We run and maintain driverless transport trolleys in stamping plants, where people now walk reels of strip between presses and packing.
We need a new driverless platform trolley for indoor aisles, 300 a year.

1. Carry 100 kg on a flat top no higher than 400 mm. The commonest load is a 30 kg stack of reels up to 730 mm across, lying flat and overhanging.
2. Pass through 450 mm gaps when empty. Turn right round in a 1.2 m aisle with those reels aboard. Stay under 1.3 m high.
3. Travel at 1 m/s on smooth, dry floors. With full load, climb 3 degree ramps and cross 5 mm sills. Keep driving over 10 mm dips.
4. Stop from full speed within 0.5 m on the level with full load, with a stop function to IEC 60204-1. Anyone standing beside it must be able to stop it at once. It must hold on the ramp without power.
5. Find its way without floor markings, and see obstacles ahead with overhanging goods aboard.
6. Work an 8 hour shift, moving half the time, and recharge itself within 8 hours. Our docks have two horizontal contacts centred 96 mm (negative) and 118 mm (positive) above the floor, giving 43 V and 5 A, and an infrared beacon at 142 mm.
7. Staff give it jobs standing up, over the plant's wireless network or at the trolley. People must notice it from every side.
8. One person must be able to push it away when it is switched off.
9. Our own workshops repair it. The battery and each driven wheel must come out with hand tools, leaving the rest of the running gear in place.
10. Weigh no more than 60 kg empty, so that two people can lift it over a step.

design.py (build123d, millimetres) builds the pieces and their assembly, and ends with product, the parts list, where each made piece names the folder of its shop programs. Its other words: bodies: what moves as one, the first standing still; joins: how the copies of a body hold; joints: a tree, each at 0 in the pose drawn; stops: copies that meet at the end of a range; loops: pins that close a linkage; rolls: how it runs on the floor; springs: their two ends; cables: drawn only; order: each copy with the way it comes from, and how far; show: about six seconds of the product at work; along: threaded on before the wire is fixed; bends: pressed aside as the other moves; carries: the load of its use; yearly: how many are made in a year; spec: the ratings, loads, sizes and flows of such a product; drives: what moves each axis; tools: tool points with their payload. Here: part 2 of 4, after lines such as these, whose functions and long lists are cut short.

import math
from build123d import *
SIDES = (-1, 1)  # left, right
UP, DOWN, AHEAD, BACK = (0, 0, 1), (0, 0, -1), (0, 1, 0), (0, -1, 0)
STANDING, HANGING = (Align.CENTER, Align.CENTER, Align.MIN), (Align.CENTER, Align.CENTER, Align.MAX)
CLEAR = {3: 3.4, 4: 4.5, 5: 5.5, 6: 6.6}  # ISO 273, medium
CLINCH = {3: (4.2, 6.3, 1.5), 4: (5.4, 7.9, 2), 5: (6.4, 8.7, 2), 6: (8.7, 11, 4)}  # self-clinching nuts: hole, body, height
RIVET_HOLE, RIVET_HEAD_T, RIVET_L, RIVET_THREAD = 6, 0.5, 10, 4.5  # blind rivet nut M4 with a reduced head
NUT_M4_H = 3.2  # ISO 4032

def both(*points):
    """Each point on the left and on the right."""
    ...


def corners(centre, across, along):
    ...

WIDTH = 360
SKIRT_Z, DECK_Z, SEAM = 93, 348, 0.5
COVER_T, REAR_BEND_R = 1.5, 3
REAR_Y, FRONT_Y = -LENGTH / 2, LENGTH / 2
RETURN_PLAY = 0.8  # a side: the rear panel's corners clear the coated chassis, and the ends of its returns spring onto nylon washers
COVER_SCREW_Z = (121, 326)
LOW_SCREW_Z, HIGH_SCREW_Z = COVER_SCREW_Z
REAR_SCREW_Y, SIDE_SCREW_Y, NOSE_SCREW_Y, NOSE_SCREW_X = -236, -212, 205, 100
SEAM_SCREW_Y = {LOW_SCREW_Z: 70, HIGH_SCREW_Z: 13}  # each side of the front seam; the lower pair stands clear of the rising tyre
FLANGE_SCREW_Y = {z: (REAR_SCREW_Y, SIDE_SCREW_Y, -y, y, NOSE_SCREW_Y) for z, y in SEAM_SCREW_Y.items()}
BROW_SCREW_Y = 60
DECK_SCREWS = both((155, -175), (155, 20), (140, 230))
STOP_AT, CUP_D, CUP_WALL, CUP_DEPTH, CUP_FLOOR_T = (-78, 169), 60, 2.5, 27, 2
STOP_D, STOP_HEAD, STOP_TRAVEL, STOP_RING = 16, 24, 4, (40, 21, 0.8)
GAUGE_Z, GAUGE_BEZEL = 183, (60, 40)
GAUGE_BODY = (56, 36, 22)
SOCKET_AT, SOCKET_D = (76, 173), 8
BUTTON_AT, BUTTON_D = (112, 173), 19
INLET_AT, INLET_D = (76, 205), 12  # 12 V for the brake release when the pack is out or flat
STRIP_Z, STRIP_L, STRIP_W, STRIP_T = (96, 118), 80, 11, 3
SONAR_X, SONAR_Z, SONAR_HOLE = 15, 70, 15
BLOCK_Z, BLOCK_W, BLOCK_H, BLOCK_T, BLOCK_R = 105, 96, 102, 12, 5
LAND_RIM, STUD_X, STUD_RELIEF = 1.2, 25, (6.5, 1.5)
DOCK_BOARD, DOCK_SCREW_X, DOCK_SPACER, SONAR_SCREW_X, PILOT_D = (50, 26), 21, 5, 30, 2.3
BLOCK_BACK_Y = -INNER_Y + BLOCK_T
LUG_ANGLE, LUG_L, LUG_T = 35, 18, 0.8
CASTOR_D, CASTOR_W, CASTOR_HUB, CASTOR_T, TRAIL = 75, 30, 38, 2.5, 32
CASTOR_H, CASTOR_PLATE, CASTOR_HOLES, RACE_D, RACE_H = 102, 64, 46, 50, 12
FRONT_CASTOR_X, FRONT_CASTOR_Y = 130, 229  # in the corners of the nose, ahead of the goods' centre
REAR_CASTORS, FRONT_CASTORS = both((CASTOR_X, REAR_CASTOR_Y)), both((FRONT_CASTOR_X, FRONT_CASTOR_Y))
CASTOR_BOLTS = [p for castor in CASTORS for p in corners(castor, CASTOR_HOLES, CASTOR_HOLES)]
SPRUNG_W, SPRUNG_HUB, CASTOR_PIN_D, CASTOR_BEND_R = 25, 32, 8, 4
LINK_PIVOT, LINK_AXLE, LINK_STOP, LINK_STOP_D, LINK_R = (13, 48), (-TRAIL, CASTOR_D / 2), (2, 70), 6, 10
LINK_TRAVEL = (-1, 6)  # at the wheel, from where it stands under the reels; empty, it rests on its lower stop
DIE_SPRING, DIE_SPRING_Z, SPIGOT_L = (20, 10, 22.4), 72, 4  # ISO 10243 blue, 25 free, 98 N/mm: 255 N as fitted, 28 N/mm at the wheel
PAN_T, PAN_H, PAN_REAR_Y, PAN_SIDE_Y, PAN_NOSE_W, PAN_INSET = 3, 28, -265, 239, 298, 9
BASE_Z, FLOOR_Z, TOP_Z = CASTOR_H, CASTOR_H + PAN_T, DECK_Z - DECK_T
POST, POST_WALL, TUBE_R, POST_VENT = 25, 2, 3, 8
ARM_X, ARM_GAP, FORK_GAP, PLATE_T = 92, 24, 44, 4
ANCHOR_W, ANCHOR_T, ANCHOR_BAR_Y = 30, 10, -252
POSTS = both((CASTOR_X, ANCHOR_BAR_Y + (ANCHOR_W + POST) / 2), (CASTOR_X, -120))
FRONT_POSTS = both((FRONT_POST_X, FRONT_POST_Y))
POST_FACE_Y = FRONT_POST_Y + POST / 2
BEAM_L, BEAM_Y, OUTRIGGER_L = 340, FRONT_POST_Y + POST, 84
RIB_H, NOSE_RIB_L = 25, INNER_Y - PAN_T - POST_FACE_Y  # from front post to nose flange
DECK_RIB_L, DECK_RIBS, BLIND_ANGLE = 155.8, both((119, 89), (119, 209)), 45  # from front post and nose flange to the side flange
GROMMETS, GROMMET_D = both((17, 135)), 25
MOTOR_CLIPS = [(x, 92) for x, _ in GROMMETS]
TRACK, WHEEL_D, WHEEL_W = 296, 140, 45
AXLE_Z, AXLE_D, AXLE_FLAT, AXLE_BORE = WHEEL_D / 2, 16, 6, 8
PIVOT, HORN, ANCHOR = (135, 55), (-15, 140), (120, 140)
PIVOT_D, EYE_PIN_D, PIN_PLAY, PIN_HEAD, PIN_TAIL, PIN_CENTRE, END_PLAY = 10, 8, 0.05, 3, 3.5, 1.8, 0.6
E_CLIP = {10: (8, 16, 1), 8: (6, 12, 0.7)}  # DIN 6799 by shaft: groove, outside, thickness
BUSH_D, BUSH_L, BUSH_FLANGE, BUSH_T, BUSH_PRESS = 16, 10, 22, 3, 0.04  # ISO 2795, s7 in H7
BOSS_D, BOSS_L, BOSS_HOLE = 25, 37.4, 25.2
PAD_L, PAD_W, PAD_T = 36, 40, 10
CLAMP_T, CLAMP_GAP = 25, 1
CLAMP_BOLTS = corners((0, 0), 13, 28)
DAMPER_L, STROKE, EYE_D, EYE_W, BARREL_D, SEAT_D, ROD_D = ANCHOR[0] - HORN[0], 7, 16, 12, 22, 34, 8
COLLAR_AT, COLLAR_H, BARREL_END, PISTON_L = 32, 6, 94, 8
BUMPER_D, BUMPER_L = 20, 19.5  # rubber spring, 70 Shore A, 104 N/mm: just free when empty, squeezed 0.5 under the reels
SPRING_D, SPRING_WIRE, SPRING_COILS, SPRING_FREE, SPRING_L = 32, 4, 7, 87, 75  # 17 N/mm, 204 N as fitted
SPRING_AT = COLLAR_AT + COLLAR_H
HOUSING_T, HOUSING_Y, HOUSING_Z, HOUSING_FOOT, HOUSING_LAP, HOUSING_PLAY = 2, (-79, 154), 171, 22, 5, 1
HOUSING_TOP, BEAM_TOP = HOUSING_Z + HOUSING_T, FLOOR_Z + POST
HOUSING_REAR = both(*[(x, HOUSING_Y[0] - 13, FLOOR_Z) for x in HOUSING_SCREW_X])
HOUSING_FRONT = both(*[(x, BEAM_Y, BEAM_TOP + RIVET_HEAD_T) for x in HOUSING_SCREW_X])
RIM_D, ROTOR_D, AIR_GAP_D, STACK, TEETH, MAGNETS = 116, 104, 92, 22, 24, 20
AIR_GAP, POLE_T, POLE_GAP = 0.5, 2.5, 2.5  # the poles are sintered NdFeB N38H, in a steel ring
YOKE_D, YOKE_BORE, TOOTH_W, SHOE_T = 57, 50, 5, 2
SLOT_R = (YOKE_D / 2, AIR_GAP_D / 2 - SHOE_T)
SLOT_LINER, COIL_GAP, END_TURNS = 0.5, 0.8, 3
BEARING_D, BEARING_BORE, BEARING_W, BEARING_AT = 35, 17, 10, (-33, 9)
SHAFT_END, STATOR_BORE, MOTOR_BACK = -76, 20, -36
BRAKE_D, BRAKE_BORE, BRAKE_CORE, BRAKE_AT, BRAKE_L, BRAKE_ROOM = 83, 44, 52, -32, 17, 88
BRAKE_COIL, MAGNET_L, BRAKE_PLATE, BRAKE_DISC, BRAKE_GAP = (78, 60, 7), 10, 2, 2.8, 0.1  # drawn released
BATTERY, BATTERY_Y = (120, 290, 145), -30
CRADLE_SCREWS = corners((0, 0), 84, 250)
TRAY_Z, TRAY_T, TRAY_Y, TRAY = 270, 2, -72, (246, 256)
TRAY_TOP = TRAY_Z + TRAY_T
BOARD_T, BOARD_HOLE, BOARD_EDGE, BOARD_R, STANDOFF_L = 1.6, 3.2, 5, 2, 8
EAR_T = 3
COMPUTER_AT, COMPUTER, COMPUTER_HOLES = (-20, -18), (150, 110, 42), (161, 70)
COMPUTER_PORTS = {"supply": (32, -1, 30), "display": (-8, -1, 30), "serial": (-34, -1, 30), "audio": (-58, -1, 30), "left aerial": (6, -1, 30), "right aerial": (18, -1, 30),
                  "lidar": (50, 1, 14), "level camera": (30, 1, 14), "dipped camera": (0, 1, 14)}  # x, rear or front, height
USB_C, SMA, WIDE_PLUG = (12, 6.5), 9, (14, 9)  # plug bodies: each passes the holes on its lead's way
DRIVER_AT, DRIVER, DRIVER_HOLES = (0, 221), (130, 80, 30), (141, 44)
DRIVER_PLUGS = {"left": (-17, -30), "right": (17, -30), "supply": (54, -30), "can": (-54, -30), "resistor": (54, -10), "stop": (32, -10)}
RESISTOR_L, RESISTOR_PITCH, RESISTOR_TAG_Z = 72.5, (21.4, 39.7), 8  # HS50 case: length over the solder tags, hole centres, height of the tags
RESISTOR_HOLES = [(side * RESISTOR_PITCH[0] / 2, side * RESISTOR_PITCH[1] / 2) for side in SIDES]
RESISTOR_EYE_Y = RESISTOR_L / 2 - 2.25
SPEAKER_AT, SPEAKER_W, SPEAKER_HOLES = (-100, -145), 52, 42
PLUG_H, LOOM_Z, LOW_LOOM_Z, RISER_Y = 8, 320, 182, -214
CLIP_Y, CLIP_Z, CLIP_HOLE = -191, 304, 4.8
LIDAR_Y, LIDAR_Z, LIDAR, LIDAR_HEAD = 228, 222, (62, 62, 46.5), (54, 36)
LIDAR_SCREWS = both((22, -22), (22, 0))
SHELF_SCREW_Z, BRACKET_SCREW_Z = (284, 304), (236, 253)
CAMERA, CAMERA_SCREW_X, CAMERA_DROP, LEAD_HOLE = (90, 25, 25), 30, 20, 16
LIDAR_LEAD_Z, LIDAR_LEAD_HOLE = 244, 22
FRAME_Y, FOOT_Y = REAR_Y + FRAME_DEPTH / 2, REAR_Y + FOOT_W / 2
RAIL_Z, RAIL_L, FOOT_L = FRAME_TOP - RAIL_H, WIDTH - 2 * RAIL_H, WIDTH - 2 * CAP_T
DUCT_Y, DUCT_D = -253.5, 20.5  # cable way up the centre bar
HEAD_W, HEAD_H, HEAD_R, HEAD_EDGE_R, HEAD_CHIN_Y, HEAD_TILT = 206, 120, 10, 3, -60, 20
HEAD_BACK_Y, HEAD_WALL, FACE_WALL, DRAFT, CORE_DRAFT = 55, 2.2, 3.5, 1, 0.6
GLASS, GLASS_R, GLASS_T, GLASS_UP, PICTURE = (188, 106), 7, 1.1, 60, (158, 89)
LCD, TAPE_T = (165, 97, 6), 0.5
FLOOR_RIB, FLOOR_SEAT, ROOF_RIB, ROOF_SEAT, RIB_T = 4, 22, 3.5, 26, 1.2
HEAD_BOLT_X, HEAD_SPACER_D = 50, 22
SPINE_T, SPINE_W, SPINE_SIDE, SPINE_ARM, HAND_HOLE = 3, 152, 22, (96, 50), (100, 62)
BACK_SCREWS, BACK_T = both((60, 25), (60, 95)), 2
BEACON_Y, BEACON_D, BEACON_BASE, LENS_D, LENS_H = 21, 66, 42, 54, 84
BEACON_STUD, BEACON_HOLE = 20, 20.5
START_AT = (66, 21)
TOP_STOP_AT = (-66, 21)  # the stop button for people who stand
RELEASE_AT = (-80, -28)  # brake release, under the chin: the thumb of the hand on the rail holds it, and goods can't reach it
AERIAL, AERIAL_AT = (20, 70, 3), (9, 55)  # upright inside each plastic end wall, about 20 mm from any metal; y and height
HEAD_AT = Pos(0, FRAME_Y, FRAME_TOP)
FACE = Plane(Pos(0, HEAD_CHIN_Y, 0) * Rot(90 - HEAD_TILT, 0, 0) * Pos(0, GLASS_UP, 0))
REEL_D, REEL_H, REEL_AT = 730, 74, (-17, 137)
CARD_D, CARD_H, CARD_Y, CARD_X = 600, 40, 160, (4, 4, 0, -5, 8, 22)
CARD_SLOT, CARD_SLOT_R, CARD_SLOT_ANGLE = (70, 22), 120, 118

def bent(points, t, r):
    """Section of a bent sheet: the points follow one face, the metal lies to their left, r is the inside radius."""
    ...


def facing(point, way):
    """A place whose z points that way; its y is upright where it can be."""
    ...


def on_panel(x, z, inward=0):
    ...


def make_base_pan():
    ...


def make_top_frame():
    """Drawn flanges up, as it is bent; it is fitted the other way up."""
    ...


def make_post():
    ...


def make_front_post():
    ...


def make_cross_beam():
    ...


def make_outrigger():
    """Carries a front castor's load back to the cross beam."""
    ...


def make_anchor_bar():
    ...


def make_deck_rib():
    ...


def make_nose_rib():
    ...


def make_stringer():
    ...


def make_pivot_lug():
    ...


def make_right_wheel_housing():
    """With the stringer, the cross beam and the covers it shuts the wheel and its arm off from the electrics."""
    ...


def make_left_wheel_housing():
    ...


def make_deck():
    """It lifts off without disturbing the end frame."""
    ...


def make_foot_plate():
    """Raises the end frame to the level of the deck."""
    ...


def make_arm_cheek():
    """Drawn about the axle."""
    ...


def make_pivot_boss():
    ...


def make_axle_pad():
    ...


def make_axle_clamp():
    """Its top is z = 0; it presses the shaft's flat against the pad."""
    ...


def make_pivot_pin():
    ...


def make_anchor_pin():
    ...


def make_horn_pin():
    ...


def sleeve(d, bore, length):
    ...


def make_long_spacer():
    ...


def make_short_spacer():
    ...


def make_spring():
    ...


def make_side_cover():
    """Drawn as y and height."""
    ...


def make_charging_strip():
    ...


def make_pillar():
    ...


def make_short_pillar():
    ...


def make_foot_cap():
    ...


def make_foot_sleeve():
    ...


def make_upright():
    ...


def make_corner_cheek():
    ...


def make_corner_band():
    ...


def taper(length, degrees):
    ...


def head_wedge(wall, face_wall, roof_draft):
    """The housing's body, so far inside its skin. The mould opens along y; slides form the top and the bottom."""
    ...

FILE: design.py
def face_opening(size, radius, depth):
    """What the cavity's steel takes out of the face: that outline at that depth, widening toward the viewer."""
    run = 10
    with BuildPart(mode=Mode.PRIVATE) as opening:
        for step in (0, run):
            with BuildSketch(Plane(Pos(0, -step, 0) * FACE.offset(-depth).location)):
                RectangleRounded(size[0] + taper(step, 3), size[1] + taper(step, 3), radius + taper(step, 3) / 2)
        loft(ruled=True)
    return opening.part


def head_skin():
    with BuildPart(mode=Mode.PRIVATE) as skin:
        add(head_wedge(0, 0, 0))
        fillet(skin.faces().sort_by(Axis(FACE.origin, FACE.z_dir))[-1].edges(), HEAD_EDGE_R)
        add(face_opening((GLASS[0] + 0.6, GLASS[1] + 1.6), GLASS_R, GLASS_T + TAPE_T), mode=Mode.SUBTRACT)
        add(face_opening((LCD[0] + 1, LCD[1] + 2), 1, FACE_WALL), mode=Mode.SUBTRACT)
    return skin.part


def seat_rib(height, seat):
    """A rib along y with a short level seat about y = 0; ahead of the seat it grows toward the face, for draft."""
    run = HEAD_BACK_Y - HEAD_CHIN_Y
    with BuildPart(mode=Mode.PRIVATE) as rib:
        for y, rise in ((seat / 2, 0), (-seat / 2, 0), (-run, taper(run, CORE_DRAFT))):
            with BuildSketch(Plane.XZ.offset(-y)):
                Rectangle(RIB_T + taper(seat / 2 - y, CORE_DRAFT), 2 * height + rise)
        loft(ruled=True)
    return rib.part


def head_room():
    """The inside, less the ribs on which the bracket and the buttons' nuts seat."""
    floor_rib, roof_rib = seat_rib(FLOOR_RIB, FLOOR_SEAT), seat_rib(ROOF_RIB, ROOF_SEAT)
    with BuildPart(mode=Mode.PRIVATE) as room:
        add(head_wedge(HEAD_WALL, FACE_WALL, CORE_DRAFT))
        with Locations(*both((HEAD_BOLT_X, 0))), GridLocations(HEAD_SPACER_D + 6, 0, 2, 1):
            add(floor_rib, mode=Mode.SUBTRACT)
        with Locations(RELEASE_AT), GridLocations(BUTTON_D + 3, 0, 2, 1):
            add(floor_rib, mode=Mode.SUBTRACT)
        for at, d in (((0, BEACON_Y), BEACON_STUD), (START_AT, BUTTON_D), (TOP_STOP_AT, STOP_D)):
            with Locations((*at, HEAD_H)), GridLocations(d + 3, 0, 2, 1):
                add(roof_rib, mode=Mode.SUBTRACT)
    return room.part


FLOOR_HOLES = [(x, y, HEAD_SPACER_D + 0.5) for x, y in both((HEAD_BOLT_X, 0))] + [(0, DUCT_Y - FRAME_Y, DUCT_D), (*RELEASE_AT, BUTTON_D + 0.3)]
ROOF_HOLES = [(0, BEACON_Y, BEACON_HOLE), (*START_AT, BUTTON_D + 0.3), (*TOP_STOP_AT, STOP_D + 0.3)]


def make_screen_shell():
    with BuildPart() as shell:
        add(head_skin())
        add(head_room(), mode=Mode.SUBTRACT)
        for z, holes in ((0, FLOOR_HOLES), (HEAD_H, ROOF_HOLES)):
            for x, y, d in holes:
                with Locations((x, y, z)):
                    Hole(d / 2, FLOOR_RIB)
    return shell.part


def make_screen_back():
    with BuildPart() as back:
        with BuildSketch():
            RectangleRounded(HEAD_W, HEAD_H, HEAD_R)
        extrude(amount=BACK_T)
        with Locations((0, -HEAD_H / 2)), Locations(*BACK_SCREWS):
            Hole(CLEAR[3] / 2)
    return back.part


def make_screen_bracket():
    """The head's backbone: it stands on the rail, and carries the beacon and the back."""
    low, high, half, relief = FLOOR_RIB, HEAD_H - ROOF_RIB, SPINE_W / 2, 3 * SPINE_T
    with BuildPart() as bracket:
        foot = bent([(-FLOOR_SEAT / 2, low), (HEAD_BACK_Y, low), (HEAD_BACK_Y, high - relief)], SPINE_T, SPINE_T)
        extrude(Plane.YZ * foot, half - relief, both=True)
        arm = bent([(HEAD_BACK_Y, HEAD_H / 2), (HEAD_BACK_Y, high), (HEAD_BACK_Y - SPINE_ARM[1], high)], SPINE_T, SPINE_T)
        extrude(Plane.YZ * arm, SPINE_ARM[0] / 2, both=True)
        sides = bent([(half, HEAD_BACK_Y - SPINE_SIDE), (half, HEAD_BACK_Y), (-half, HEAD_BACK_Y), (-half, HEAD_BACK_Y - SPINE_SIDE)], SPINE_T, SPINE_T)
        extrude(Plane.XY.offset(low + relief) * sides, high - low - 2 * relief, dir=UP)
        with BuildSketch(Plane.XZ.offset(-HEAD_BACK_Y)):
            with Locations((0, HEAD_H / 2)):
                RectangleRounded(*HAND_HOLE, 8)
            with Locations(*BACK_SCREWS):
                Circle(CLINCH[3][0] / 2)
        extrude(amount=SPINE_T, mode=Mode.SUBTRACT)
        with Locations(*both((HEAD_BOLT_X, 0, low))):
            Hole(CLINCH[5][0] / 2, SPINE_T)
        with Locations((0, BEACON_Y, high)):
            Hole(BEACON_HOLE / 2, SPINE_T)
        with BuildSketch(), Locations((0, -FLOOR_SEAT / 2)):  # notch for the conduit
            RectangleRounded(DUCT_D + 6, 2 * (FLOOR_SEAT + 2), 6)
        extrude(amount=low + SPINE_T, mode=Mode.SUBTRACT)
    return bracket.part


def make_screen_spacer():
    """Passes through the shell's floor, so that the screws clamp steel on steel."""
    return sleeve(HEAD_SPACER_D, CLEAR[5], FLOOR_RIB)


def make_display_tape():
    with BuildPart() as tape:
        with BuildSketch():
            RectangleRounded(*GLASS, GLASS_R)
            RectangleRounded(LCD[0] + 2, LCD[1] + 2, 1, mode=Mode.SUBTRACT)
        extrude(amount=TAPE_T)
    return tape.part


# ---------------------------------------------------------------- bought: hub motor (z outward from the tyre's middle, the flat toward +y)

def make_motor_shaft():
    with BuildPart() as shaft:
        for d, start, end in ((AXLE_D, SHAFT_END, 0), (BEARING_BORE, MOTOR_BACK - 1, BEARING_AT[1] + BEARING_W), (STATOR_BORE, BEARING_AT[0] + BEARING_W, BEARING_AT[1])):
            with Locations((0, 0, start)):
                Cylinder(d / 2, end - start, align=STANDING)
        chamfer(shaft.edges().sort_by(Axis.Z)[0], 0.5)
        with Locations((0, AXLE_FLAT + AXLE_D / 2, ARM_X + PAD_L / 2 - TRACK / 2)):
            Box(AXLE_D, AXLE_D, -SHAFT_END, align=HANGING, mode=Mode.SUBTRACT)
        with Locations((0, 0, -4)):  # the lead's way
            Cylinder(AXLE_BORE / 2, -SHAFT_END, align=HANGING, mode=Mode.SUBTRACT)
        with Locations(facing((0, -10, -7), BACK)):
            Hole(5 / 2, 10)
    return shaft.part


def make_motor_stator():
    with BuildPart() as stator:
        with BuildSketch():
            Circle(AIR_GAP_D / 2 - AIR_GAP)
            Circle(SLOT_R[1], mode=Mode.SUBTRACT)
            with PolarLocations(AIR_GAP_D / 2, TEETH, 180 / TEETH):  # slot openings
                Rectangle(8, 2, mode=Mode.SUBTRACT)
            with PolarLocations(sum(SLOT_R) / 2, TEETH):
                Rectangle(SLOT_R[1] - SLOT_R[0] + 1, TOOTH_W)
            Circle(YOKE_D / 2)
            Circle(YOKE_BORE / 2, mode=Mode.SUBTRACT)
        extrude(amount=STACK / 2, both=True)
        Cylinder(26, 6)  # spider
        with PolarLocations(18, 4):
            Hole(4)
        Hole(STATOR_BORE / 2)
    return stator.part


def make_motor_winding():
    """A coil round each tooth, tapered to fill its half of the slots."""
    flank = [(r, r * math.tan(math.pi / TEETH) - COIL_GAP / 2) for r in (SLOT_R[1] - SLOT_LINER, SLOT_R[0] + SLOT_LINER)]
    with BuildPart() as winding:
        with BuildSketch(), PolarLocations(0, TEETH):
            Polygon(*flank, *[(x, -y) for x, y in flank[::-1]], align=None)
        extrude(amount=STACK / 2 + END_TURNS, both=True)
        with PolarLocations(sum(SLOT_R) / 2, TEETH):
            Box(SLOT_R[1] - SLOT_R[0], TOOTH_W, STACK, mode=Mode.SUBTRACT)
        add(Pos(0, 0, -STACK / 2 - 3.5) * sleeve(64, 58, 3))  # phase links
    return winding.part


def make_hall_board():
    with BuildPart() as board:
        with BuildSketch(Plane.XY.offset(STACK / 2 + 3)):
            Circle(43)
            Circle(24.5, mode=Mode.SUBTRACT)
            Polygon((0, 0), (-50, -50), (50, -50), align=None, mode=Mode.INTERSECT)
        extrude(amount=BOARD_T)
    return board.part


def make_magnet_ring():
    with BuildPart() as ring:
        with BuildSketch():
            Circle(ROTOR_D / 2)
            Circle(AIR_GAP_D / 2, mode=Mode.SUBTRACT)
            with PolarLocations(AIR_GAP_D / 2, MAGNETS):
                Rectangle(2 * POLE_T, POLE_GAP, mode=Mode.SUBTRACT)
        extrude(amount=STACK / 2, both=True)
    return ring.part


def make_motor_hub():
    seat, rim, bore = BEARING_D / 2, RIM_D / 2, ROTOR_D / 2
    with BuildPart() as hub:
        with BuildSketch(Plane.XZ):
            Polygon((0, 20.5), (14, 20.5), (14, 19), (seat, 19), (seat, 9), (21, 9), (21, 17), (bore, 17), (bore, -18), (rim, -18),
                    (rim, 22), (bore, 22), (bore - 2, 20.5), (26, 20.5), (22, 23.5), (0, 23.5), align=None)
        revolve(axis=Axis.Z)
    return hub.part


def make_motor_cover():
    seat, rim, bore, room, floor = BEARING_D / 2, RIM_D / 2, ROTOR_D / 2, BRAKE_ROOM / 2, BEARING_AT[0]
    with BuildPart() as cover:
        with BuildSketch(Plane.XZ):
            Polygon((9, MOTOR_BACK), (room + 2, MOTOR_BACK), (room + 3, -21), (rim, -21), (rim, -18), (bore, -18), (bore, -16), (room, -16), (room, floor), (21, floor),
                    (21, floor + BEARING_W), (seat, floor + BEARING_W), (seat, floor), (14, floor), (14, floor - 1), (9, floor - 1), align=None)
        revolve(axis=Axis.Z)
        with Locations((0, 0, -21)), PolarLocations((rim + bore) / 2, 6):  # screw heads
            Cylinder(2.8, 1.6, align=HANGING)
    return cover.part


def make_brake_body():
    """Magnet and counter plate, fast on the shaft. Without current its springs press the armature on the disc, which turns with the cover."""
    with BuildPart() as body:  # without its springs, key and splines
        Cylinder(BRAKE_D / 2, BRAKE_L, align=STANDING)
        Hole(STATOR_BORE / 2)
        Hole(BRAKE_BORE / 2, MAGNET_L)
        add(Pos(0, 0, MAGNET_L) * sleeve(BRAKE_ROOM, BRAKE_CORE, BRAKE_L - MAGNET_L - BRAKE_PLATE), mode=Mode.SUBTRACT)
        add(Pos(0, 0, MAGNET_L - BRAKE_COIL[2]) * sleeve(*BRAKE_COIL), mode=Mode.SUBTRACT)
    return body.part


def make_tyre():
    with BuildPart() as tyre:
        with BuildSketch(Plane.XZ) as section:
            with Locations((RIM_D / 2, 0)):
                Rectangle((WHEEL_D - RIM_D) / 2, WHEEL_W, align=(Align.MIN, Align.CENTER))
            fillet(section.vertices().group_by(Axis.X)[-1], 6)
            with Locations((WHEEL_D / 2, -8), (WHEEL_D / 2, 8)):
                Rectangle(3, 2, mode=Mode.SUBTRACT)
        revolve(axis=Axis.Z)
    return tyre.part


# ---------------------------------------------------------------- bought: damper (z from its fixed eye, the eyes along x)

def make_damper_body():
    with BuildPart() as body:
        Cylinder(EYE_D / 2, EYE_W, rotation=(0, 90, 0))
        Cylinder(5, EYE_D, align=STANDING)
        with Locations((0, 0, BARREL_END)):
            Cylinder(BARREL_D / 2, BARREL_END - 12, align=HANGING)
            Hole(ROD_D / 2 + 0.05, 6)
        with Locations((0, 0, BARREL_END - 6)):
            Cylinder(8, PISTON_L + 2 * STROKE, align=HANGING, mode=Mode.SUBTRACT)
        Cylinder(EYE_PIN_D / 2 + 0.02, EYE_W, rotation=(0, 90, 0), mode=Mode.SUBTRACT)
    return body.part


def make_damper_rod():
    piston = BARREL_END - 6 - STROKE
    with BuildPart() as rod:
        with Locations((0, 0, piston)):
            Cylinder(7.95, PISTON_L, align=HANGING)
            Cylinder(ROD_D / 2, DAMPER_L - piston, align=STANDING)
        with Locations((0, 0, SPRING_AT + SPRING_L)):
            Cylinder(SEAT_D / 2, 3, align=STANDING)
        with Locations((0, 0, DAMPER_L)):
            Cylinder(EYE_D / 2, EYE_W, rotation=(0, 90, 0))
            Cylinder(EYE_PIN_D / 2 + 0.02, EYE_W, rotation=(0, 90, 0), mode=Mode.SUBTRACT)
    return rod.part


def make_damper_collar():
    with BuildPart() as collar:
        Cylinder(SEAT_D / 2 + 1, COLLAR_H, align=STANDING)
        Hole(BARREL_D / 2)
        with PolarLocations(SEAT_D / 2 + 1, 6):  # for a hook spanner
            Hole(2)
    return collar.part


def make_pivot_bush():
    with BuildPart() as bush:
        Cylinder(BUSH_FLANGE / 2, BUSH_T, align=STANDING)
        Cylinder((BUSH_D + BUSH_PRESS) / 2, BUSH_L - BUSH_T, align=HANGING)
        chamfer(bush.edges().sort_by(Axis.Z)[0], 0.4)
        Hole(PIVOT_D / 2)
    return bush.part


# ---------------------------------------------------------------- bought: castor (the plate's top is z = 0, the wheel trails at -y)

CASTOR_AXLE = facing((0, -TRAIL, CASTOR_D / 2 - CASTOR_H), (1, 0, 0))
CASTOR_SIDE, CROWN = Plane(facing((0, 0, -CASTOR_H), (1, 0, 0))), -CASTOR_T - RACE_H


def make_castor_plate():
    with BuildPart() as plate:
        with BuildSketch():
            RectangleRounded(CASTOR_PLATE, CASTOR_PLATE, 6)
        extrude(amount=-CASTOR_T)
        with GridLocations(CASTOR_HOLES, CASTOR_HOLES, 2, 2):
            Hole(CLEAR[6] / 2)
        with Locations((0, 0, -CASTOR_T)):  # upper race and king pin
            Cone(RACE_D / 2 - 2, RACE_D / 2 - 7, RACE_H / 2 - 0.1, align=HANGING)
            Cylinder(5, RACE_H + CASTOR_T + 0.1, align=HANGING)
        with Locations((0, 0, -RACE_H - 2 * CASTOR_T - 0.1)):
            Cone(5, 7.5, 2.5, align=HANGING)
    return plate.part


def pressed_fork(side_view):
    """Crown, legs and lower race."""
    half = CASTOR_HUB / 2 + CASTOR_T
    with BuildPart(mode=Mode.PRIVATE) as fork:
        extrude(Plane.XZ * bent([(half, -CASTOR_H), (half, CROWN), (-half, CROWN), (-half, -CASTOR_H)], CASTOR_T, CASTOR_BEND_R), CASTOR_D, both=True)
        extrude(side_view, CASTOR_D, both=True, mode=Mode.INTERSECT)
        with Locations((0, 0, CROWN)):
            Cone(RACE_D / 2, RACE_D / 2 - 2, RACE_H / 2, align=STANDING)
            Hole(5.1, RACE_H)
    return fork.part


def axle_bolt(hub):
    """With its head and nut."""
    half = hub / 2 + CASTOR_T
    with BuildPart(mode=Mode.PRIVATE) as bolt:
        with Locations(CASTOR_AXLE):
            Cylinder(CASTOR_PIN_D / 2, 2 * half + 12)
        for side in SIDES:
            with BuildSketch(Plane(CASTOR_AXLE).offset(side * half)):
                RegularPolygon(6.5, 6, major_radius=False)
            extrude(amount=side * 5)
    return bolt.part


def make_castor_fork():
    axle = CASTOR_D / 2 - CASTOR_H
    with BuildSketch(Plane.YZ) as side_view:
        Polygon((-TRAIL - 10, axle), (-TRAIL + 7, axle - 7), (RACE_D / 2, CROWN - RACE_H), (RACE_D / 2, CROWN), (-RACE_D / 2, CROWN), align=None)
        with Locations((-TRAIL, axle)):
            Circle(10.2)
    with BuildPart() as fork:
        add(pressed_fork(side_view.sketch))
        add(axle_bolt(CASTOR_HUB))
    return fork.part


def make_castor_wheel(width, hub):
    with BuildPart() as wheel:
        Cylinder(CASTOR_D / 2, width)
        fillet(wheel.edges().filter_by(GeomType.CIRCLE), 8)
        with Locations((0, 0, -width / 2), (0, 0, width / 2)):
            Cylinder(CASTOR_D / 3, 8, mode=Mode.SUBTRACT)
        Cylinder(9, hub - 0.4)
        Hole(CASTOR_PIN_D / 2 + 0.05)
    return wheel.part


def link_angle(rise):
    """How far the link has turned when its wheel has risen so far."""
    length, fall = math.dist(LINK_PIVOT, LINK_AXLE), LINK_PIVOT[1] - LINK_AXLE[1]
    return math.degrees(math.asin(fall / length) - math.asin((fall - rise) / length))


def make_sprung_castor_fork():
    """Its front wall seats the spring; one rivet carries the link, the other ends its travel."""
    seat, low, top = LINK_PIVOT[0] + DIE_SPRING[2], DIE_SPRING_Z - DIE_SPRING[0] / 2 - CASTOR_T, CASTOR_H + CROWN
    with BuildSketch(CASTOR_SIDE) as side_view:
        toe = [Vector(LINK_PIVOT) + Vector(0, -LINK_R).rotate(Axis.Z, side * 45) for side in SIDES]
        Polygon(Vector(-RACE_D / 2, top), *toe, Vector(seat + CASTOR_T, low), Vector(seat + CASTOR_T, top), align=None)
        with Locations(LINK_PIVOT):
            Circle(LINK_R)
    with BuildPart() as fork:
        add(pressed_fork(side_view.sketch))
        with Locations((0, seat, low - CASTOR_H)):
            Box(CASTOR_HUB, CASTOR_T, top - low - CASTOR_T, align=(Align.CENTER, Align.MIN, Align.MIN))
        with Locations(facing((0, seat, DIE_SPRING_Z - CASTOR_H), BACK)):
            Cylinder(DIE_SPRING[1] / 2 - 0.5, SPIGOT_L, align=STANDING)
        for at, d in ((LINK_PIVOT, CASTOR_PIN_D), (LINK_STOP, LINK_STOP_D)):
            with Locations(CASTOR_SIDE * Pos(*at)):
                Cylinder(d / 2, CASTOR_HUB)
                with Locations(*[(0, 0, side * (CASTOR_HUB / 2 + 1.5 * CASTOR_T)) for side in SIDES]):
                    Cylinder(0.8 * d, CASTOR_T)
    return fork.part


def make_sprung_castor_link():
    """Two cheeks and the web on which the spring bears."""
    pivot, axle, top = Vector(LINK_PIVOT), Vector(LINK_AXLE), DIE_SPRING_Z + DIE_SPRING[0] / 2
    low, high = (pivot + (Vector(LINK_STOP) - pivot).rotate(Axis.Z, link_angle(rise)) for rise in LINK_TRAVEL)
    with BuildPart() as link:
        with BuildSketch(CASTOR_SIDE.offset(SPRUNG_HUB / 2), CASTOR_SIDE.offset(-SPRUNG_HUB / 2 - CASTOR_T)):
            Polygon(axle - Vector(0, LINK_R), pivot - Vector(0, LINK_R), Vector(pivot.X, top), Vector(LINK_STOP[0] - LINK_STOP_D, top - CASTOR_BEND_R),
                    axle + Vector(0, LINK_R).rotate(Axis.Z, 30), align=None)
            with Locations(pivot, axle):
                Circle(LINK_R)
            with Locations(pivot):
                Circle(CASTOR_PIN_D / 2 + 0.05, mode=Mode.SUBTRACT)
            SlotCenterPoint((low + high) / 2, high, LINK_STOP_D + 0.2, mode=Mode.SUBTRACT)
        extrude(amount=CASTOR_T)
        with Locations(facing((0, pivot.X, DIE_SPRING_Z - CASTOR_H), AHEAD)):
            Box(SPRUNG_HUB, DIE_SPRING[0], CASTOR_T, align=HANGING)
            Cylinder(DIE_SPRING[1] / 2 - 0.5, SPIGOT_L, align=STANDING)
        add(axle_bolt(SPRUNG_HUB))
    return link.part


# ---------------------------------------------------------------- bought: electrics

def cased_unit(size, holes):
    """A case on a foot plate with M4 holes in its ears."""
    with BuildPart(mode=Mode.PRIVATE) as unit:
        with BuildSketch():
            RectangleRounded(size[0], size[1], 3)
        extrude(amount=size[2])
        with BuildSketch():
            RectangleRounded(2 * holes[-1][0] + 9, size[1], 3)
            with Locations(*holes):
                Circle(CLEAR[4] / 2, mode=Mode.SUBTRACT)
        extrude(amount=EAR_T)
    return unit.part


BATTERY_PLUG, XT60 = (44, -BATTERY[1] / 2 - 7, 120), (16, 14, 22)  # an angled plug on the rear face
DATA_PLUG, DATA_PLUG_SIZE = (-BATTERY_PLUG[0], *BATTERY_PLUG[1:]), (12, 14, 12)


def make_computer():
    with BuildPart() as computer:
        add(cased_unit(COMPUTER, corners((0, 0), *COMPUTER_HOLES)))
        with Locations((-32, 0, COMPUTER[2])), GridLocations(7, 0, 10, 1):  # fins
            Box(4, COMPUTER[1], 10, mode=Mode.SUBTRACT)
        with Locations((38, 0, COMPUTER[2])):  # fan
            Hole(29, 6)
            Cylinder(12, 6, align=HANGING)
            with PolarLocations(20, 7):
                Box(18, 1.5, 6, rotation=(0, 0, 25), align=HANGING)
        for name, (x, end, z) in COMPUTER_PORTS.items():
            with Locations(facing((x, end * COMPUTER[1] / 2, z), AHEAD)):
                if name.endswith("aerial"):
                    Cylinder(SMA / 2, 2 * PLUG_H)
                else:
                    Box(*(USB_C if name == "display" else WIDE_PLUG), 2 * PLUG_H)
    return computer.part


def make_motor_driver():
    with BuildPart() as driver:
        add(cased_unit(DRIVER, corners((0, 0), *DRIVER_HOLES)))
        with Locations((0, 18, DRIVER[2])), GridLocations(7, 0, 11, 1):
            Box(4, 40, 12, mode=Mode.SUBTRACT)
        with Locations((0, 0, DRIVER[2])), Locations(*DRIVER_PLUGS.values()):
            Box(16, 12, PLUG_H, align=STANDING)
    return driver.part


def make_battery():
    with BuildPart() as battery:
        Box(*BATTERY, align=STANDING)
        fillet(battery.edges(), 4)
        with Locations(BATTERY_PLUG):
            Box(*XT60)
        with Locations(DATA_PLUG):
            Box(*DATA_PLUG_SIZE)
        with BuildSketch(Plane.YZ), Locations((-BATTERY[1] / 2, BATTERY[2] / 3)):  # recessed grip
            Polygon((0, 0), (20, 0), (20, 40), (4, 40), (4, 25), (0, 25), align=None)
        extrude(amount=BATTERY[0] / 3, both=True, mode=Mode.SUBTRACT)
    return battery.part


def make_brake_resistor():
    with BuildPart() as resistor:
        Box(15, 50, 16, align=STANDING)
        chamfer(resistor.edges().filter_by(Axis.Y).group_by(Axis.Z)[-1], 3)
        with Locations((0, 0, RESISTOR_TAG_Z)):
            Cylinder(3, 60, rotation=(90, 0, 0))
            Box(4, RESISTOR_L, 1)
            with Locations(*[(0, side * RESISTOR_EYE_Y) for side in SIDES]):
                Hole(2 / 2)
        with Locations(*RESISTOR_HOLES):
            Box(8, 10, 2, align=STANDING)
            Hole(CLEAR[3] / 2)
    return resistor.part

def make_speaker():
    with BuildPart() as speaker:
        with BuildSketch():
            RectangleRounded(SPEAKER_W, SPEAKER_W, 5)
        extrude(amount=2)
        Cone(24, 14, 18, align=STANDING)
        with Locations((0, 0, 18)):
            Cylinder(20, 14, align=STANDING)
        Cone(22, 8, 10, align=STANDING, mode=Mode.SUBTRACT)
        with Locations((-21, 0, 11)):  # terminals
            Box(10, 12, 4)
        with GridLocations(SPEAKER_HOLES, SPEAKER_HOLES, 2, 2):
            Hole(CLEAR[3] / 2)
    return speaker.part


def make_lidar():
    with BuildPart() as lidar:
        Box(*LIDAR, align=STANDING)
        fillet(lidar.edges().filter_by(Axis.Z), 6)
        with Locations((0, 0, LIDAR[2])):
            Cone(LIDAR_HEAD[0] / 2, LIDAR_HEAD[0] / 2 - 3, LIDAR_HEAD[1], align=STANDING)
        fillet(lidar.edges().sort_by(Axis.Z)[-1], 3)
        with Locations(facing((0, -LIDAR[1] / 2, LIDAR_LEAD_Z - LIDAR_Z), BACK)):
            Cylinder(7, PLUG_H, align=STANDING)
        with Locations(*LIDAR_SCREWS):
            Hole(3 / 2, 8)
    return lidar.part


def make_depth_camera():
    with BuildPart() as camera:
        with BuildSketch():
            SlotOverall(CAMERA[0], CAMERA[1])
        extrude(amount=CAMERA[2])
        with Locations((0, 0, CAMERA[2])), GridLocations(22, 0, 3, 1):  # lenses
            Hole(5, 1)
        Box(*USB_C, PLUG_H, align=HANGING)
        with Locations(*both((CAMERA_SCREW_X, 0))):
            Hole(3 / 2, 8)
    return camera.part


def make_aerial():
    with BuildPart() as aerial:
        with BuildSketch():
            RectangleRounded(*AERIAL[:2], 3)
        extrude(amount=AERIAL[2])
    return aerial.part


def make_sonar():
    with BuildPart() as sonar:
        Box(2 * SONAR_SCREW_X + 8, 20, BOARD_T, align=HANGING)
        Box(12, 6, PLUG_H, align=HANGING)
        with Locations(*both((SONAR_X, 0))):
            Cylinder(8, BLOCK_T - 0.5, align=STANDING)
        with Locations(*both((SONAR_SCREW_X, 0))):
            Hole(BOARD_HOLE / 2)
    return sonar.part


def make_gauge():
    with BuildPart() as gauge:
        with BuildSketch():
            RectangleRounded(*GAUGE_BEZEL, 2)
        extrude(amount=2)
        with Locations((0, 0, 2)):
            Box(GAUGE_BEZEL[0] - 10, GAUGE_BEZEL[1] - 10, 0.6, mode=Mode.SUBTRACT)
        Box(*GAUGE_BODY, align=HANGING)
        with BuildSketch(Plane.XZ):  # catches behind the panel
            with Locations((0, -COVER_T)):
                Trapezoid(GAUGE_BODY[0] + 1.6, 6, 80, rotation=180, align=(Align.CENTER, Align.MIN))
        extrude(amount=5, both=True)
    return gauge.part


def make_stop_body():
    with BuildPart() as body:
        Cylinder(10, 5, align=STANDING)
        Cylinder(STOP_D / 2, 10, align=HANGING)
        Cylinder(STOP_D / 2 - 0.5, 28, align=HANGING)  # two contact blocks
        with GridLocations(6, 6, 2, 2):
            Box(2.8, 0.5, 34, align=HANGING)
        with Locations((0, 0, 5)):
            Hole(6.6, STOP_TRAVEL + 3)
    return body.part


def make_stop_head():
    with BuildPart() as head:
        with Locations((0, 0, CUP_DEPTH)):
            Cylinder(STOP_HEAD / 2, 12, align=HANGING)
            fillet(head.edges().sort_by(Axis.Z)[-1], 4)
            Cylinder(6.5, CUP_DEPTH - 2, align=HANGING)
    return head.part


def make_push_button(rise):
    with BuildPart() as button:
        Cylinder(BUTTON_D / 2 + 1.5, 2, align=STANDING)
        chamfer(button.edges().sort_by(Axis.Z)[-1], 0.8)
        Cylinder(BUTTON_D / 2 - 1.5, 2 + rise, align=STANDING)
        Cylinder(BUTTON_D / 2, 16, align=HANGING)
        Cylinder(BUTTON_D / 2 - 1, 30, align=HANGING)
        with GridLocations(6, 6, 2, 2):
            Box(2.8, 0.5, 36, align=HANGING)
    return button.part


def make_charge_socket():
    with BuildPart() as socket:
        Cylinder(5, 2, align=STANDING)
        Cylinder(SOCKET_D / 2, 8, align=HANGING)
        Cylinder(3.25, 13, align=HANGING)
        add(Pos(0, 0, -7) * sleeve(5.7, 2.5, 9), mode=Mode.SUBTRACT)
    return socket.part


def make_release_inlet():
    with BuildPart() as inlet:
        Cylinder(INLET_D / 2 + 2, 2, align=STANDING)
        Cylinder(INLET_D / 2, 10, align=HANGING)
        Cylinder(INLET_D / 2 - 2, 14, align=HANGING)
        with Locations((0, 0, 2)):
            Hole(4.5, 9)
        with Locations(*both((2, 0, -8))):  # pins
            Cylinder(0.75, 8, align=STANDING)
    return inlet.part


def make_ring_terminal():
    with BuildPart() as terminal:
        Cylinder(4.25, LUG_T, align=STANDING)
        Box(10, 4, LUG_T, align=(Align.MIN, Align.CENTER, Align.MIN))
        with Locations(facing((LUG_L, 0, 2.5), (1, 0, 0))):
            Cylinder(2.4, 10.5, align=HANGING)
        Hole(4.3 / 2)
    return terminal.part


def make_grommet(hole, wall):
    with BuildPart() as grommet:
        Cylinder(hole / 2 + 2, 1.5, align=STANDING)
        fillet(grommet.edges().sort_by(Axis.Z)[-1], 0.8)
        Cylinder(hole / 2, wall, align=HANGING)
        with Locations((0, 0, -wall)):  # barbed fingers
            Cone(hole / 2 - 0.4, hole / 2 + 0.4, 3, align=HANGING)
        with PolarLocations(hole / 2, 4):
            Box(4, 1, wall + 3, align=HANGING, mode=Mode.SUBTRACT)
        Hole(hole / 2 - 1)
    return grommet.part


def make_lead_clip(wall):
    high, loop = CLIP_Z - TRAY_TOP, 3.6  # the loop closes on its lead; drawn at one size
    with BuildPart() as clip:
        Cylinder(4.5, 1.5, align=STANDING)
        Cylinder(2, high, align=STANDING)
        with Locations(facing((0, 0, high), AHEAD)):
            Cylinder(loop + 1.2, 5)
            Hole(loop, 5)
        Cylinder(CLIP_HOLE / 2, wall, align=HANGING)
        with Locations((0, 0, -wall)):  # split barb
            Cone(CLIP_HOLE / 2 - 0.8, CLIP_HOLE / 2 + 0.4, 3, align=HANGING)
        Box(1.4, 2 * CLIP_HOLE, wall + 3, align=HANGING, mode=Mode.SUBTRACT)
    return clip.part


def make_display():
    """Cover glass with its black border, panel and controller; the glass's front is z = 0."""
    with BuildPart() as display:
        with BuildSketch():
            RectangleRounded(*GLASS, GLASS_R)
            Rectangle(*PICTURE, mode=Mode.SUBTRACT)
        extrude(amount=-GLASS_T)
        with Locations((0, 0, -GLASS_T)):
            Box(*LCD, align=HANGING)
            Box(90, 55, LCD[2] + 4, align=HANGING)
            Box(*USB_C, LCD[2] + PLUG_H, align=HANGING)
    return display.part


def make_display_pane():
    with BuildPart() as pane:
        Box(*PICTURE, GLASS_T, align=HANGING)
    return pane.part


def make_beacon_base():
    with BuildPart() as base:
        Cylinder(BEACON_D / 2, BEACON_BASE, align=STANDING)
        fillet(base.edges().sort_by(Axis.Z)[-1], 2)
        Cylinder(BEACON_STUD / 2, 14, align=HANGING)
    return base.part


def make_beacon_lens():
    with BuildPart() as lens:
        Cone(LENS_D / 2, LENS_D / 2 - 4, LENS_H, align=STANDING)
        fillet(lens.edges().sort_by(Axis.Z)[-1], 8)
        Cone(LENS_D / 2 - 2, LENS_D / 2 - 7, LENS_H - 3, align=STANDING, mode=Mode.SUBTRACT)
    return lens.part


def make_beacon_reflector():
    with BuildPart() as reflector:
        with BuildSketch(Plane.XZ):
            Polygon((0, 0), (23, 0), (19, 26), (13, 28), (13, 32), (17, 34), (17, 48), (11, 52), (18, 72), (0, 72), align=None)
        revolve(axis=Axis.Z)
    return reflector.part


# ---------------------------------------------------------------- the goods: each reel is one solid with its winding

def make_plastic_reel():
    flange = 6
    with BuildPart() as reel:
        with BuildSketch(Plane.XY, Plane.XY.offset(REEL_H - flange)):
            Circle(REEL_D / 2)
            with PolarLocations(REEL_D / 2 - 42, 36):
                Rectangle(50, 20, mode=Mode.SUBTRACT)
        extrude(amount=flange)
        Cylinder(REEL_D / 2 - 80, REEL_H, align=STANDING)
        Hole(15)
    return reel.part


def make_card_reel():
    flange = 4
    with BuildPart() as reel:
        with Locations((0, 0, 0), (0, 0, CARD_H - flange)):
            Cylinder(CARD_D / 2, flange, align=STANDING)
        Cylinder(CARD_D / 2 - 30, CARD_H, align=STANDING)
        Hole(15)
        with BuildSketch(), PolarLocations(CARD_SLOT_R, 2, CARD_SLOT_ANGLE):
            SlotOverall(*CARD_SLOT)
        extrude(amount=CARD_H, mode=Mode.SUBTRACT)
    return reel.part


# ---------------------------------------------------------------- bought: fasteners

def make_cap_screw(d, length):  # ISO 4762
    head, key = {3: (5.5, 2.5), 4: (7, 3), 5: (8.5, 4), 6: (10, 5)}[d]
    with BuildPart() as screw:
        Cylinder(head / 2, d, align=STANDING)
        Cylinder(d / 2, length, align=HANGING)
        with BuildSketch(Plane.XY.offset(d)):
            RegularPolygon(key / 2, 6, major_radius=False)
        extrude(amount=-0.55 * d, mode=Mode.SUBTRACT)
    return screw.part


def make_button_screw(d, length):  # ISO 7380
    head, key = {3: (5.7, 2), 4: (7.6, 2.5), 5: (9.5, 3), 6: (10.5, 4)}[d]
    high = 0.55 * d
    with BuildPart() as screw:
        with BuildSketch(Plane.XZ):
            with BuildLine():
                Polyline((0.6 * key, high), (0, high), (0, -length), (d / 2, -length), (d / 2, 0), (head / 2, 0), (head / 2, 0.15 * high))
                RadiusArc((head / 2, 0.15 * high), (0.6 * key, high), -0.55 * head)
            make_face()
        revolve(axis=Axis.Z)
        with BuildSketch(Plane.XY.offset(high)):
            RegularPolygon(key / 2, 6, major_radius=False)
        extrude(amount=-0.6 * high, mode=Mode.SUBTRACT)
    return screw.part


def make_flanged_screw(length):  # ISO 7380-2 M4
    collar, plain = 0.8, make_button_screw(4, length)
    with BuildPart() as screw:
        add(plain)
        Cylinder(9.4 / 2, collar, align=STANDING)
    return screw.part


def make_deck_screw():  # ISO 10642 M5 x 12
    with BuildPart() as screw:
        Cone(2.5, 5.6, 3.1, align=HANGING)
        Cylinder(2.5, 12, align=HANGING)
        with BuildSketch():
            RegularPolygon(1.5, 6, major_radius=False)
        extrude(amount=-2.2, mode=Mode.SUBTRACT)
    return screw.part


def make_tapping_screw(length):  # 2.9 mm, pan head
    with BuildPart() as screw:
        Cylinder(2.75, 2.4, align=STANDING)
        fillet(screw.edges().sort_by(Axis.Z)[-1], 1)
        Cylinder(1.45, length - 2.3, align=HANGING)
        with Locations((0, 0, -length)):
            Cone(0.3, 1.45, 2.3, align=STANDING)
        with Locations((0, 0, 2.4)), PolarLocations(0, 2, angular_range=180):
            Box(3, 0.7, 2.6, mode=Mode.SUBTRACT)
    return screw.part


def make_nut(d, flats, height):
    with BuildPart() as nut:
        with BuildSketch():
            RegularPolygon(flats / 2, 6, major_radius=False)
        extrude(amount=height)
        Hole(d / 2)
    return nut.part


def make_nylon_washer():  # M4
    return sleeve(9, 4.3, RETURN_PLAY)


def make_clinch_nut(d):
    hole, body, height = CLINCH[d]
    with BuildPart() as nut:
        Cylinder(body / 2, height, align=STANDING)
        Cylinder(hole / 2, 0.9, align=HANGING)
        Hole(d / 2)
    return nut.part


def make_rivet_nut():  # without the fold that forms behind the wall
    with BuildPart() as nut:
        Cylinder(RIVET_HOLE / 2 + 0.45, RIVET_HEAD_T, align=STANDING)
        Cylinder(RIVET_HOLE / 2, RIVET_L, align=HANGING)
        Hole(4 / 2)
        Hole(4.7 / 2, RIVET_L - RIVET_THREAD)
    return nut.part


def make_stud(length, flange=0):  # M4
    with BuildPart() as stud:
        Cylinder(2, length, align=STANDING)
        if flange:
            Cylinder(flange / 2, 1, align=STANDING)
    return stud.part


def make_e_clip(shaft):  # DIN 6799, open toward -y
    groove, outside, thickness = E_CLIP[shaft]
    with BuildPart() as clip:
        with BuildSketch():
            Circle(outside / 2)
            Circle(groove / 2, mode=Mode.SUBTRACT)
            Rectangle(0.85 * groove, outside, align=(Align.CENTER, Align.MAX), mode=Mode.SUBTRACT)
        extrude(amount=thickness)
    return clip.part


# ---------------------------------------------------------------- places

def across(x, y=0, z=0):
    """A piece drawn as y and height, stood up at x."""
    return facing((x, y, z), (1, 0, 0))


def on_arm(side, outward, point, way=1):
    """On an axis through a swing arm, so far outward of its middle, facing outward (1) or inward (-1)."""
    return facing((side * (ARM_X + outward), *point), (side * way, 0, 0))


def behind_block(x, z, lift=0):
    return facing((x, BLOCK_BACK_Y + lift, z), AHEAD)


def on_sides(*points):
    return [facing((side * WIDTH / 2, y, z), (side, 0, 0)) for side in SIDES for y, z in points]


def on_nose(z):
    return [facing((side * NOSE_SCREW_X, FRONT_Y, z), AHEAD) for side in SIDES]


REAR_SCREWS = on_sides(*[(REAR_SCREW_Y, z) for z in COVER_SCREW_Z])
FRONT_SCREWS = on_sides(*[(SEAM_SCREW_Y[z], z) for z in (HIGH_SCREW_Z, LOW_SCREW_Z)], (NOSE_SCREW_Y, LOW_SCREW_Z)) + on_nose(LOW_SCREW_Z)
BROW_SCREWS = on_sides((BROW_SCREW_Y, HIGH_SCREW_Z), (NOSE_SCREW_Y, HIGH_SCREW_Z)) + on_nose(HIGH_SCREW_Z)
BASE_NUTS = on_sides(*[(y, LOW_SCREW_Z) for y in FLANGE_SCREW_Y[LOW_SCREW_Z]]) + on_nose(LOW_SCREW_Z)
TOP_NUTS = on_sides(*[(y, HIGH_SCREW_Z) for y in (*FLANGE_SCREW_Y[HIGH_SCREW_Z], BROW_SCREW_Y)]) + on_nose(HIGH_SCREW_Z)
MOTORS = [facing((side * TRACK / 2, 0, AXLE_Z), (side, 0, 0)) for side in SIDES]
DAMPERS = [facing((side * ARM_X, *ANCHOR), BACK) for side in SIDES]
CORNERS = [facing((side * RAIL_L / 2, FRAME_Y, RAIL_Z), (0, -side, 0)) for side in SIDES]
CLAMP_Z = AXLE_Z + AXLE_FLAT - CLAMP_GAP
BEACON_AT = HEAD_AT * Pos(0, BEACON_Y, HEAD_H)
AERIAL_X = (HEAD_W - taper(HEAD_BACK_Y - AERIAL_AT[0], DRAFT)) / 2 - HEAD_WALL
AERIALS = [HEAD_AT * facing((side * AERIAL_X, *AERIAL_AT), Vector(-side, 0).rotate(Axis.Z, -side * DRAFT)) for side in SIDES]
STRIP_STUDS = both(*[(STUD_X, z) for z in STRIP_Z])
STOP_PLACES = [on_panel(*STOP_AT, CUP_DEPTH), HEAD_AT * Pos(*TOP_STOP_AT, HEAD_H)]
OVER = Rot(180, 0, 0)

if __name__ == "__main__":
    post, front_post, stringer, lug, cheek = make_post(), make_front_post(), make_stringer(), make_pivot_lug(), make_arm_cheek()
    outrigger, deck_rib, nose_rib = make_outrigger(), make_deck_rib(), make_nose_rib()
    boss, pad, clamp, bush = make_pivot_boss(), make_axle_pad(), make_axle_clamp(), make_pivot_bush()
    pivot_pin, anchor_pin, horn_pin, pivot_clip, eye_clip = make_pivot_pin(), make_anchor_pin(), make_horn_pin(), make_e_clip(PIVOT_D), make_e_clip(EYE_PIN_D)
    long_spacer, short_spacer, spring = make_long_spacer(), make_short_spacer(), make_spring()
    damper, rod, collar, bumper = make_damper_body(), make_damper_rod(), make_damper_collar(), sleeve(BUMPER_D, ROD_D, BUMPER_L)
    shaft, stator, winding, hall_board = make_motor_shaft(), make_motor_stator(), make_motor_winding(), make_hall_board()
    hub, magnets, motor_cover, tyre = make_motor_hub(), make_magnet_ring(), make_motor_cover(), make_tyre()
    inner_ring, outer_ring, encoder = sleeve(23, BEARING_BORE, BEARING_W), sleeve(BEARING_D, 23.1, BEARING_W), sleeve(47, 42, 4)
    brake_body, brake_coil = make_brake_body(), sleeve(*BRAKE_COIL)
    armature, brake_disc = sleeve(BRAKE_D, BRAKE_CORE, BRAKE_PLATE), sleeve(BRAKE_ROOM, BRAKE_CORE + 8, BRAKE_DISC)
    castor_plate, castor_fork, castor_wheel = make_castor_plate(), make_castor_fork(), make_castor_wheel(CASTOR_W, CASTOR_HUB)
    sprung_fork, sprung_link, sprung_wheel, die_spring = make_sprung_castor_fork(), make_sprung_castor_link(), make_castor_wheel(SPRUNG_W, SPRUNG_HUB), sleeve(*DIE_SPRING)
    side_cover, pillar, strip, camera, grommet, terminal = make_side_cover(), make_pillar(), make_charging_strip(), make_depth_camera(), make_grommet(GROMMET_D, PAN_T), make_ring_terminal()
    upright, foot_cap, foot_sleeve, corner_cheek, corner_band = make_upright(), make_foot_cap(), make_foot_sleeve(), make_corner_cheek(), make_corner_band()
    plastic_reel, card_reel = make_plastic_reel(), make_card_reel()
    m3x6, m3x8, m4x8, m4x10, m4x14, m5x8, m5x10, m6x10, m6x40 = (make_button_screw(*size) for size in ((3, 6), (3, 8), (4, 8), (4, 10), (4, 14), (5, 8), (5, 10), (6, 10), (6, 40)))
    m5x12, m6x35, cover_screw, housing_screw = make_cap_screw(5, 12), make_cap_screw(6, 35), make_flanged_screw(8), make_flanged_screw(16)
    m4_nut, button_nut, short_pillar = make_nut(4, 7, NUT_M4_H), make_nut(BUTTON_D, 22, 3), make_short_pillar()
    clinch_m3, clinch_m4, clinch_m5, clinch_m6, standoff = *(make_clinch_nut(d) for d in CLINCH), sleeve(CLINCH[3][0], 3, STANDOFF_L)
    weld_stud, strip_stud, dock_spacer = make_stud(20, 5.5), make_stud(25), sleeve(6, BOARD_HOLE, DOCK_SPACER)
    short_tapping, long_tapping, rivet_nut, lead_clip = make_tapping_screw(8), make_tapping_screw(16), make_rivet_nut(), make_lead_clip(TRAY_T)

    assembly = Compound(children=[
        Pos(0, 0, BASE_Z) * make_base_pan(),  # Base pan-1
        Pos(0, 0, TOP_Z) * Rot(0, 180, 0) * make_top_frame(),  # Top frame-1
        *[Pos(x, y, FLOOR_Z) * post for x, y in POSTS],  # Post
        *[Pos(x, y, FLOOR_Z) * front_post for x, y in FRONT_POSTS],  # Front post
        Pos(0, BEAM_Y, FLOOR_Z + POST / 2) * make_cross_beam(),  # Cross beam-1
        *[facing((side * FRONT_CASTOR_X, BEAM_Y + POST / 2, FLOOR_Z + POST / 2), AHEAD) * outrigger for side in SIDES],  # Outrigger
        Pos(0, ANCHOR_BAR_Y, TOP_Z - PAN_T - ANCHOR_T / 2) * make_anchor_bar(),  # Anchor bar-1
        *[Pos(x, y, TOP_Z - PAN_T) * Rot(90, math.copysign(BLIND_ANGLE, -x), 0) * deck_rib for x, y in DECK_RIBS],  # Deck rib
        *[across(x, POST_FACE_Y + NOSE_RIB_L / 2, TOP_Z - PAN_T) * nose_rib for x, _ in FRONT_POSTS],  # Nose rib
        *[across(side * (ARM_X - (FORK_GAP + PLATE_T) / 2), 0, FLOOR_Z) * stringer for side in SIDES],  # Stringer
        *[across(side * (ARM_X + (FORK_GAP + PLATE_T) / 2), 0, FLOOR_Z) * lug for side in SIDES],  # Pivot lug
        Pos(0, 0, TOP_Z) * make_deck(),  # Deck-1
        Pos(0, 0, TOP_Z) * make_foot_plate(),  # Foot plate-1
        *[facing((x, y, TOP_Z - PAN_T), DOWN) * clinch_m5 for x, y in DECK_SCREWS],  # Deck nut
        *[at * Pos(0, 0, -COVER_T - PAN_T) * OVER * clinch_m4 for at in BASE_NUTS],  # Base nut
        *[at * Pos(0, 0, -COVER_T - PAN_T) * OVER * clinch_m4 for at in TOP_NUTS],  # Top nut
        *[facing((x, BATTERY_Y + y, BASE_Z), DOWN) * clinch_m5 for x, y in CRADLE_SCREWS],  # Battery tray nut
        *[facing((x, y, BASE_Z), DOWN) * clinch_m4 for x, y in corners(DRIVER_AT, *DRIVER_HOLES)],  # Driver nut
        *[facing((x, POST_FACE_Y, z), AHEAD) * rivet_nut for x, _ in FRONT_POSTS for z in SHELF_SCREW_Z + BRACKET_SCREW_Z],  # Rivet nut
        *[Pos(x, y, BEAM_TOP) * rivet_nut for x, y, _ in HOUSING_FRONT],  # Rivet nut
        *[facing((x, y, BASE_Z), DOWN) * clinch_m4 for x, y, _ in HOUSING_REAR],  # Housing nut
        *[Pos(x, y, DECK_Z) * make_deck_screw() for x, y in DECK_SCREWS],  # Deck screw
        *[Pos(x, y, FLOOR_Z) * grommet for x, y in GROMMETS],  # Grommet
        *[facing((x, y, BASE_Z), DOWN) * make_lead_clip(PAN_T) for x, y in MOTOR_CLIPS],  # Motor lead clip

        *[Pos(x, y, BASE_Z) * castor_plate for x, y in REAR_CASTORS],  # Castor plate
        *[Pos(x, y, BASE_Z) * castor_fork for x, y in REAR_CASTORS],  # Castor fork
        *[Pos(x, y, BASE_Z) * CASTOR_AXLE * castor_wheel for x, y in REAR_CASTORS],  # Castor wheel
        *[Pos(x, y, BASE_Z) * castor_plate for x, y in FRONT_CASTORS],  # Sprung castor plate
        *[Pos(x, y, BASE_Z) * sprung_fork for x, y in FRONT_CASTORS],  # Sprung castor fork
        *[Pos(x, y, BASE_Z) * sprung_link for x, y in FRONT_CASTORS],  # Sprung castor link
        *[facing((x, y + LINK_PIVOT[0], DIE_SPRING_Z), AHEAD) * die_spring for x, y in FRONT_CASTORS],  # Castor spring
        *[Pos(x, y, BASE_Z) * CASTOR_AXLE * sprung_wheel for x, y in FRONT_CASTORS],  # Sprung castor wheel
        *[facing((x, y, BASE_Z - CASTOR_T), DOWN) * m6x10 for x, y in CASTOR_BOLTS],  # Castor screw
        *[Pos(x, y, FLOOR_Z) * clinch_m6 for x, y in CASTOR_BOLTS],  # Castor nut

        *[across(side * ARM_X + face * (ARM_GAP + PLATE_T) / 2, 0, AXLE_Z) * cheek for side in SIDES for face in SIDES],  # Arm cheek
        *[on_arm(side, 0, PIVOT) * boss for side in SIDES],  # Pivot boss
        *[Pos(side * ARM_X, 0, AXLE_Z + AXLE_FLAT + PAD_T / 2) * pad for side in SIDES],  # Axle pad
        *[on_arm(side, way * BOSS_L / 2, PIVOT, way) * bush for side in SIDES for way in SIDES],  # Pivot bush
        *[Pos(side * ARM_X, 0, CLAMP_Z) * clamp for side in SIDES],  # Axle clamp
        *[facing((side * ARM_X + x, y, CLAMP_Z - CLAMP_T), DOWN) * m6x35 for side in SIDES for x, y in CLAMP_BOLTS],  # Clamp screw
        *[on_arm(side, FORK_GAP / 2 + PLATE_T, PIVOT) * pivot_pin for side in SIDES],  # Pivot pin
        *[on_arm(side, FORK_GAP / 2 + PLATE_T, ANCHOR) * anchor_pin for side in SIDES],  # Anchor pin
        *[on_arm(side, ARM_GAP / 2 + PLATE_T, HORN) * horn_pin for side in SIDES],  # Horn pin
        *[on_arm(side, -FORK_GAP / 2 - PLATE_T - END_PLAY, PIVOT, -1) * Rot(0, 0, 180) * pivot_clip for side in SIDES],  # Pivot clip
        *[on_arm(side, -gap / 2 - PLATE_T - END_PLAY, eye, -1) * eye_clip for gap, eye in ((FORK_GAP, ANCHOR), (ARM_GAP, HORN)) for side in SIDES],  # Eye clip
        *[on_arm(side, way * FORK_GAP / 2, ANCHOR, -way) * long_spacer for side in SIDES for way in SIDES],  # Long spacer
        *[on_arm(side, way * ARM_GAP / 2, HORN, -way) * short_spacer for side in SIDES for way in SIDES],  # Short spacer
        *[at * damper for at in DAMPERS],  # Damper body
        *[at * rod for at in DAMPERS],  # Damper rod
        *[at * Pos(0, 0, COLLAR_AT) * collar for at in DAMPERS],  # Damper collar
        *[at * Pos(0, 0, SPRING_AT + SPRING_L - BUMPER_L) * bumper for at in DAMPERS],  # Bump stop
        *[at * Pos(0, 0, SPRING_AT) * spring for at in DAMPERS],  # Spring

        *[at * shaft for at in MOTORS],  # Motor shaft
        *[at * stator for at in MOTORS],  # Motor stator
        *[at * winding for at in MOTORS],  # Motor winding
        *[at * hall_board for at in MOTORS],  # Hall board
        *[at * Pos(0, 0, z) * inner_ring for at in MOTORS for z in BEARING_AT],  # Bearing inner ring
        *[at * Pos(0, 0, z) * outer_ring for at in MOTORS for z in BEARING_AT],  # Bearing outer ring
        *[at * hub for at in MOTORS],  # Motor hub
        *[at * magnets for at in MOTORS],  # Magnet ring
        *[at * motor_cover for at in MOTORS],  # Motor cover
        *[at * Pos(0, 0, STACK / 2 + 2) * encoder for at in MOTORS],  # Encoder ring
        *[at * tyre for at in MOTORS],  # Tyre
        *[at * Pos(0, 0, BRAKE_AT) * brake_body for at in MOTORS],  # Brake body
        *[at * Pos(0, 0, BRAKE_AT + MAGNET_L - BRAKE_COIL[2]) * brake_coil for at in MOTORS],  # Brake coil
        *[at * Pos(0, 0, BRAKE_AT + MAGNET_L) * armature for at in MOTORS],  # Brake armature
        *[at * Pos(0, 0, BRAKE_AT + MAGNET_L + BRAKE_PLATE + BRAKE_GAP) * brake_disc for at in MOTORS],  # Brake disc

        Location() * make_left_wheel_housing(),  # Left wheel housing-1
        Location() * make_right_wheel_housing(),  # Right wheel housing-1
        *[Pos(x, y, z + HOUSING_T) * housing_screw for x, y, z in HOUSING_REAR + HOUSING_FRONT],  # Housing screw
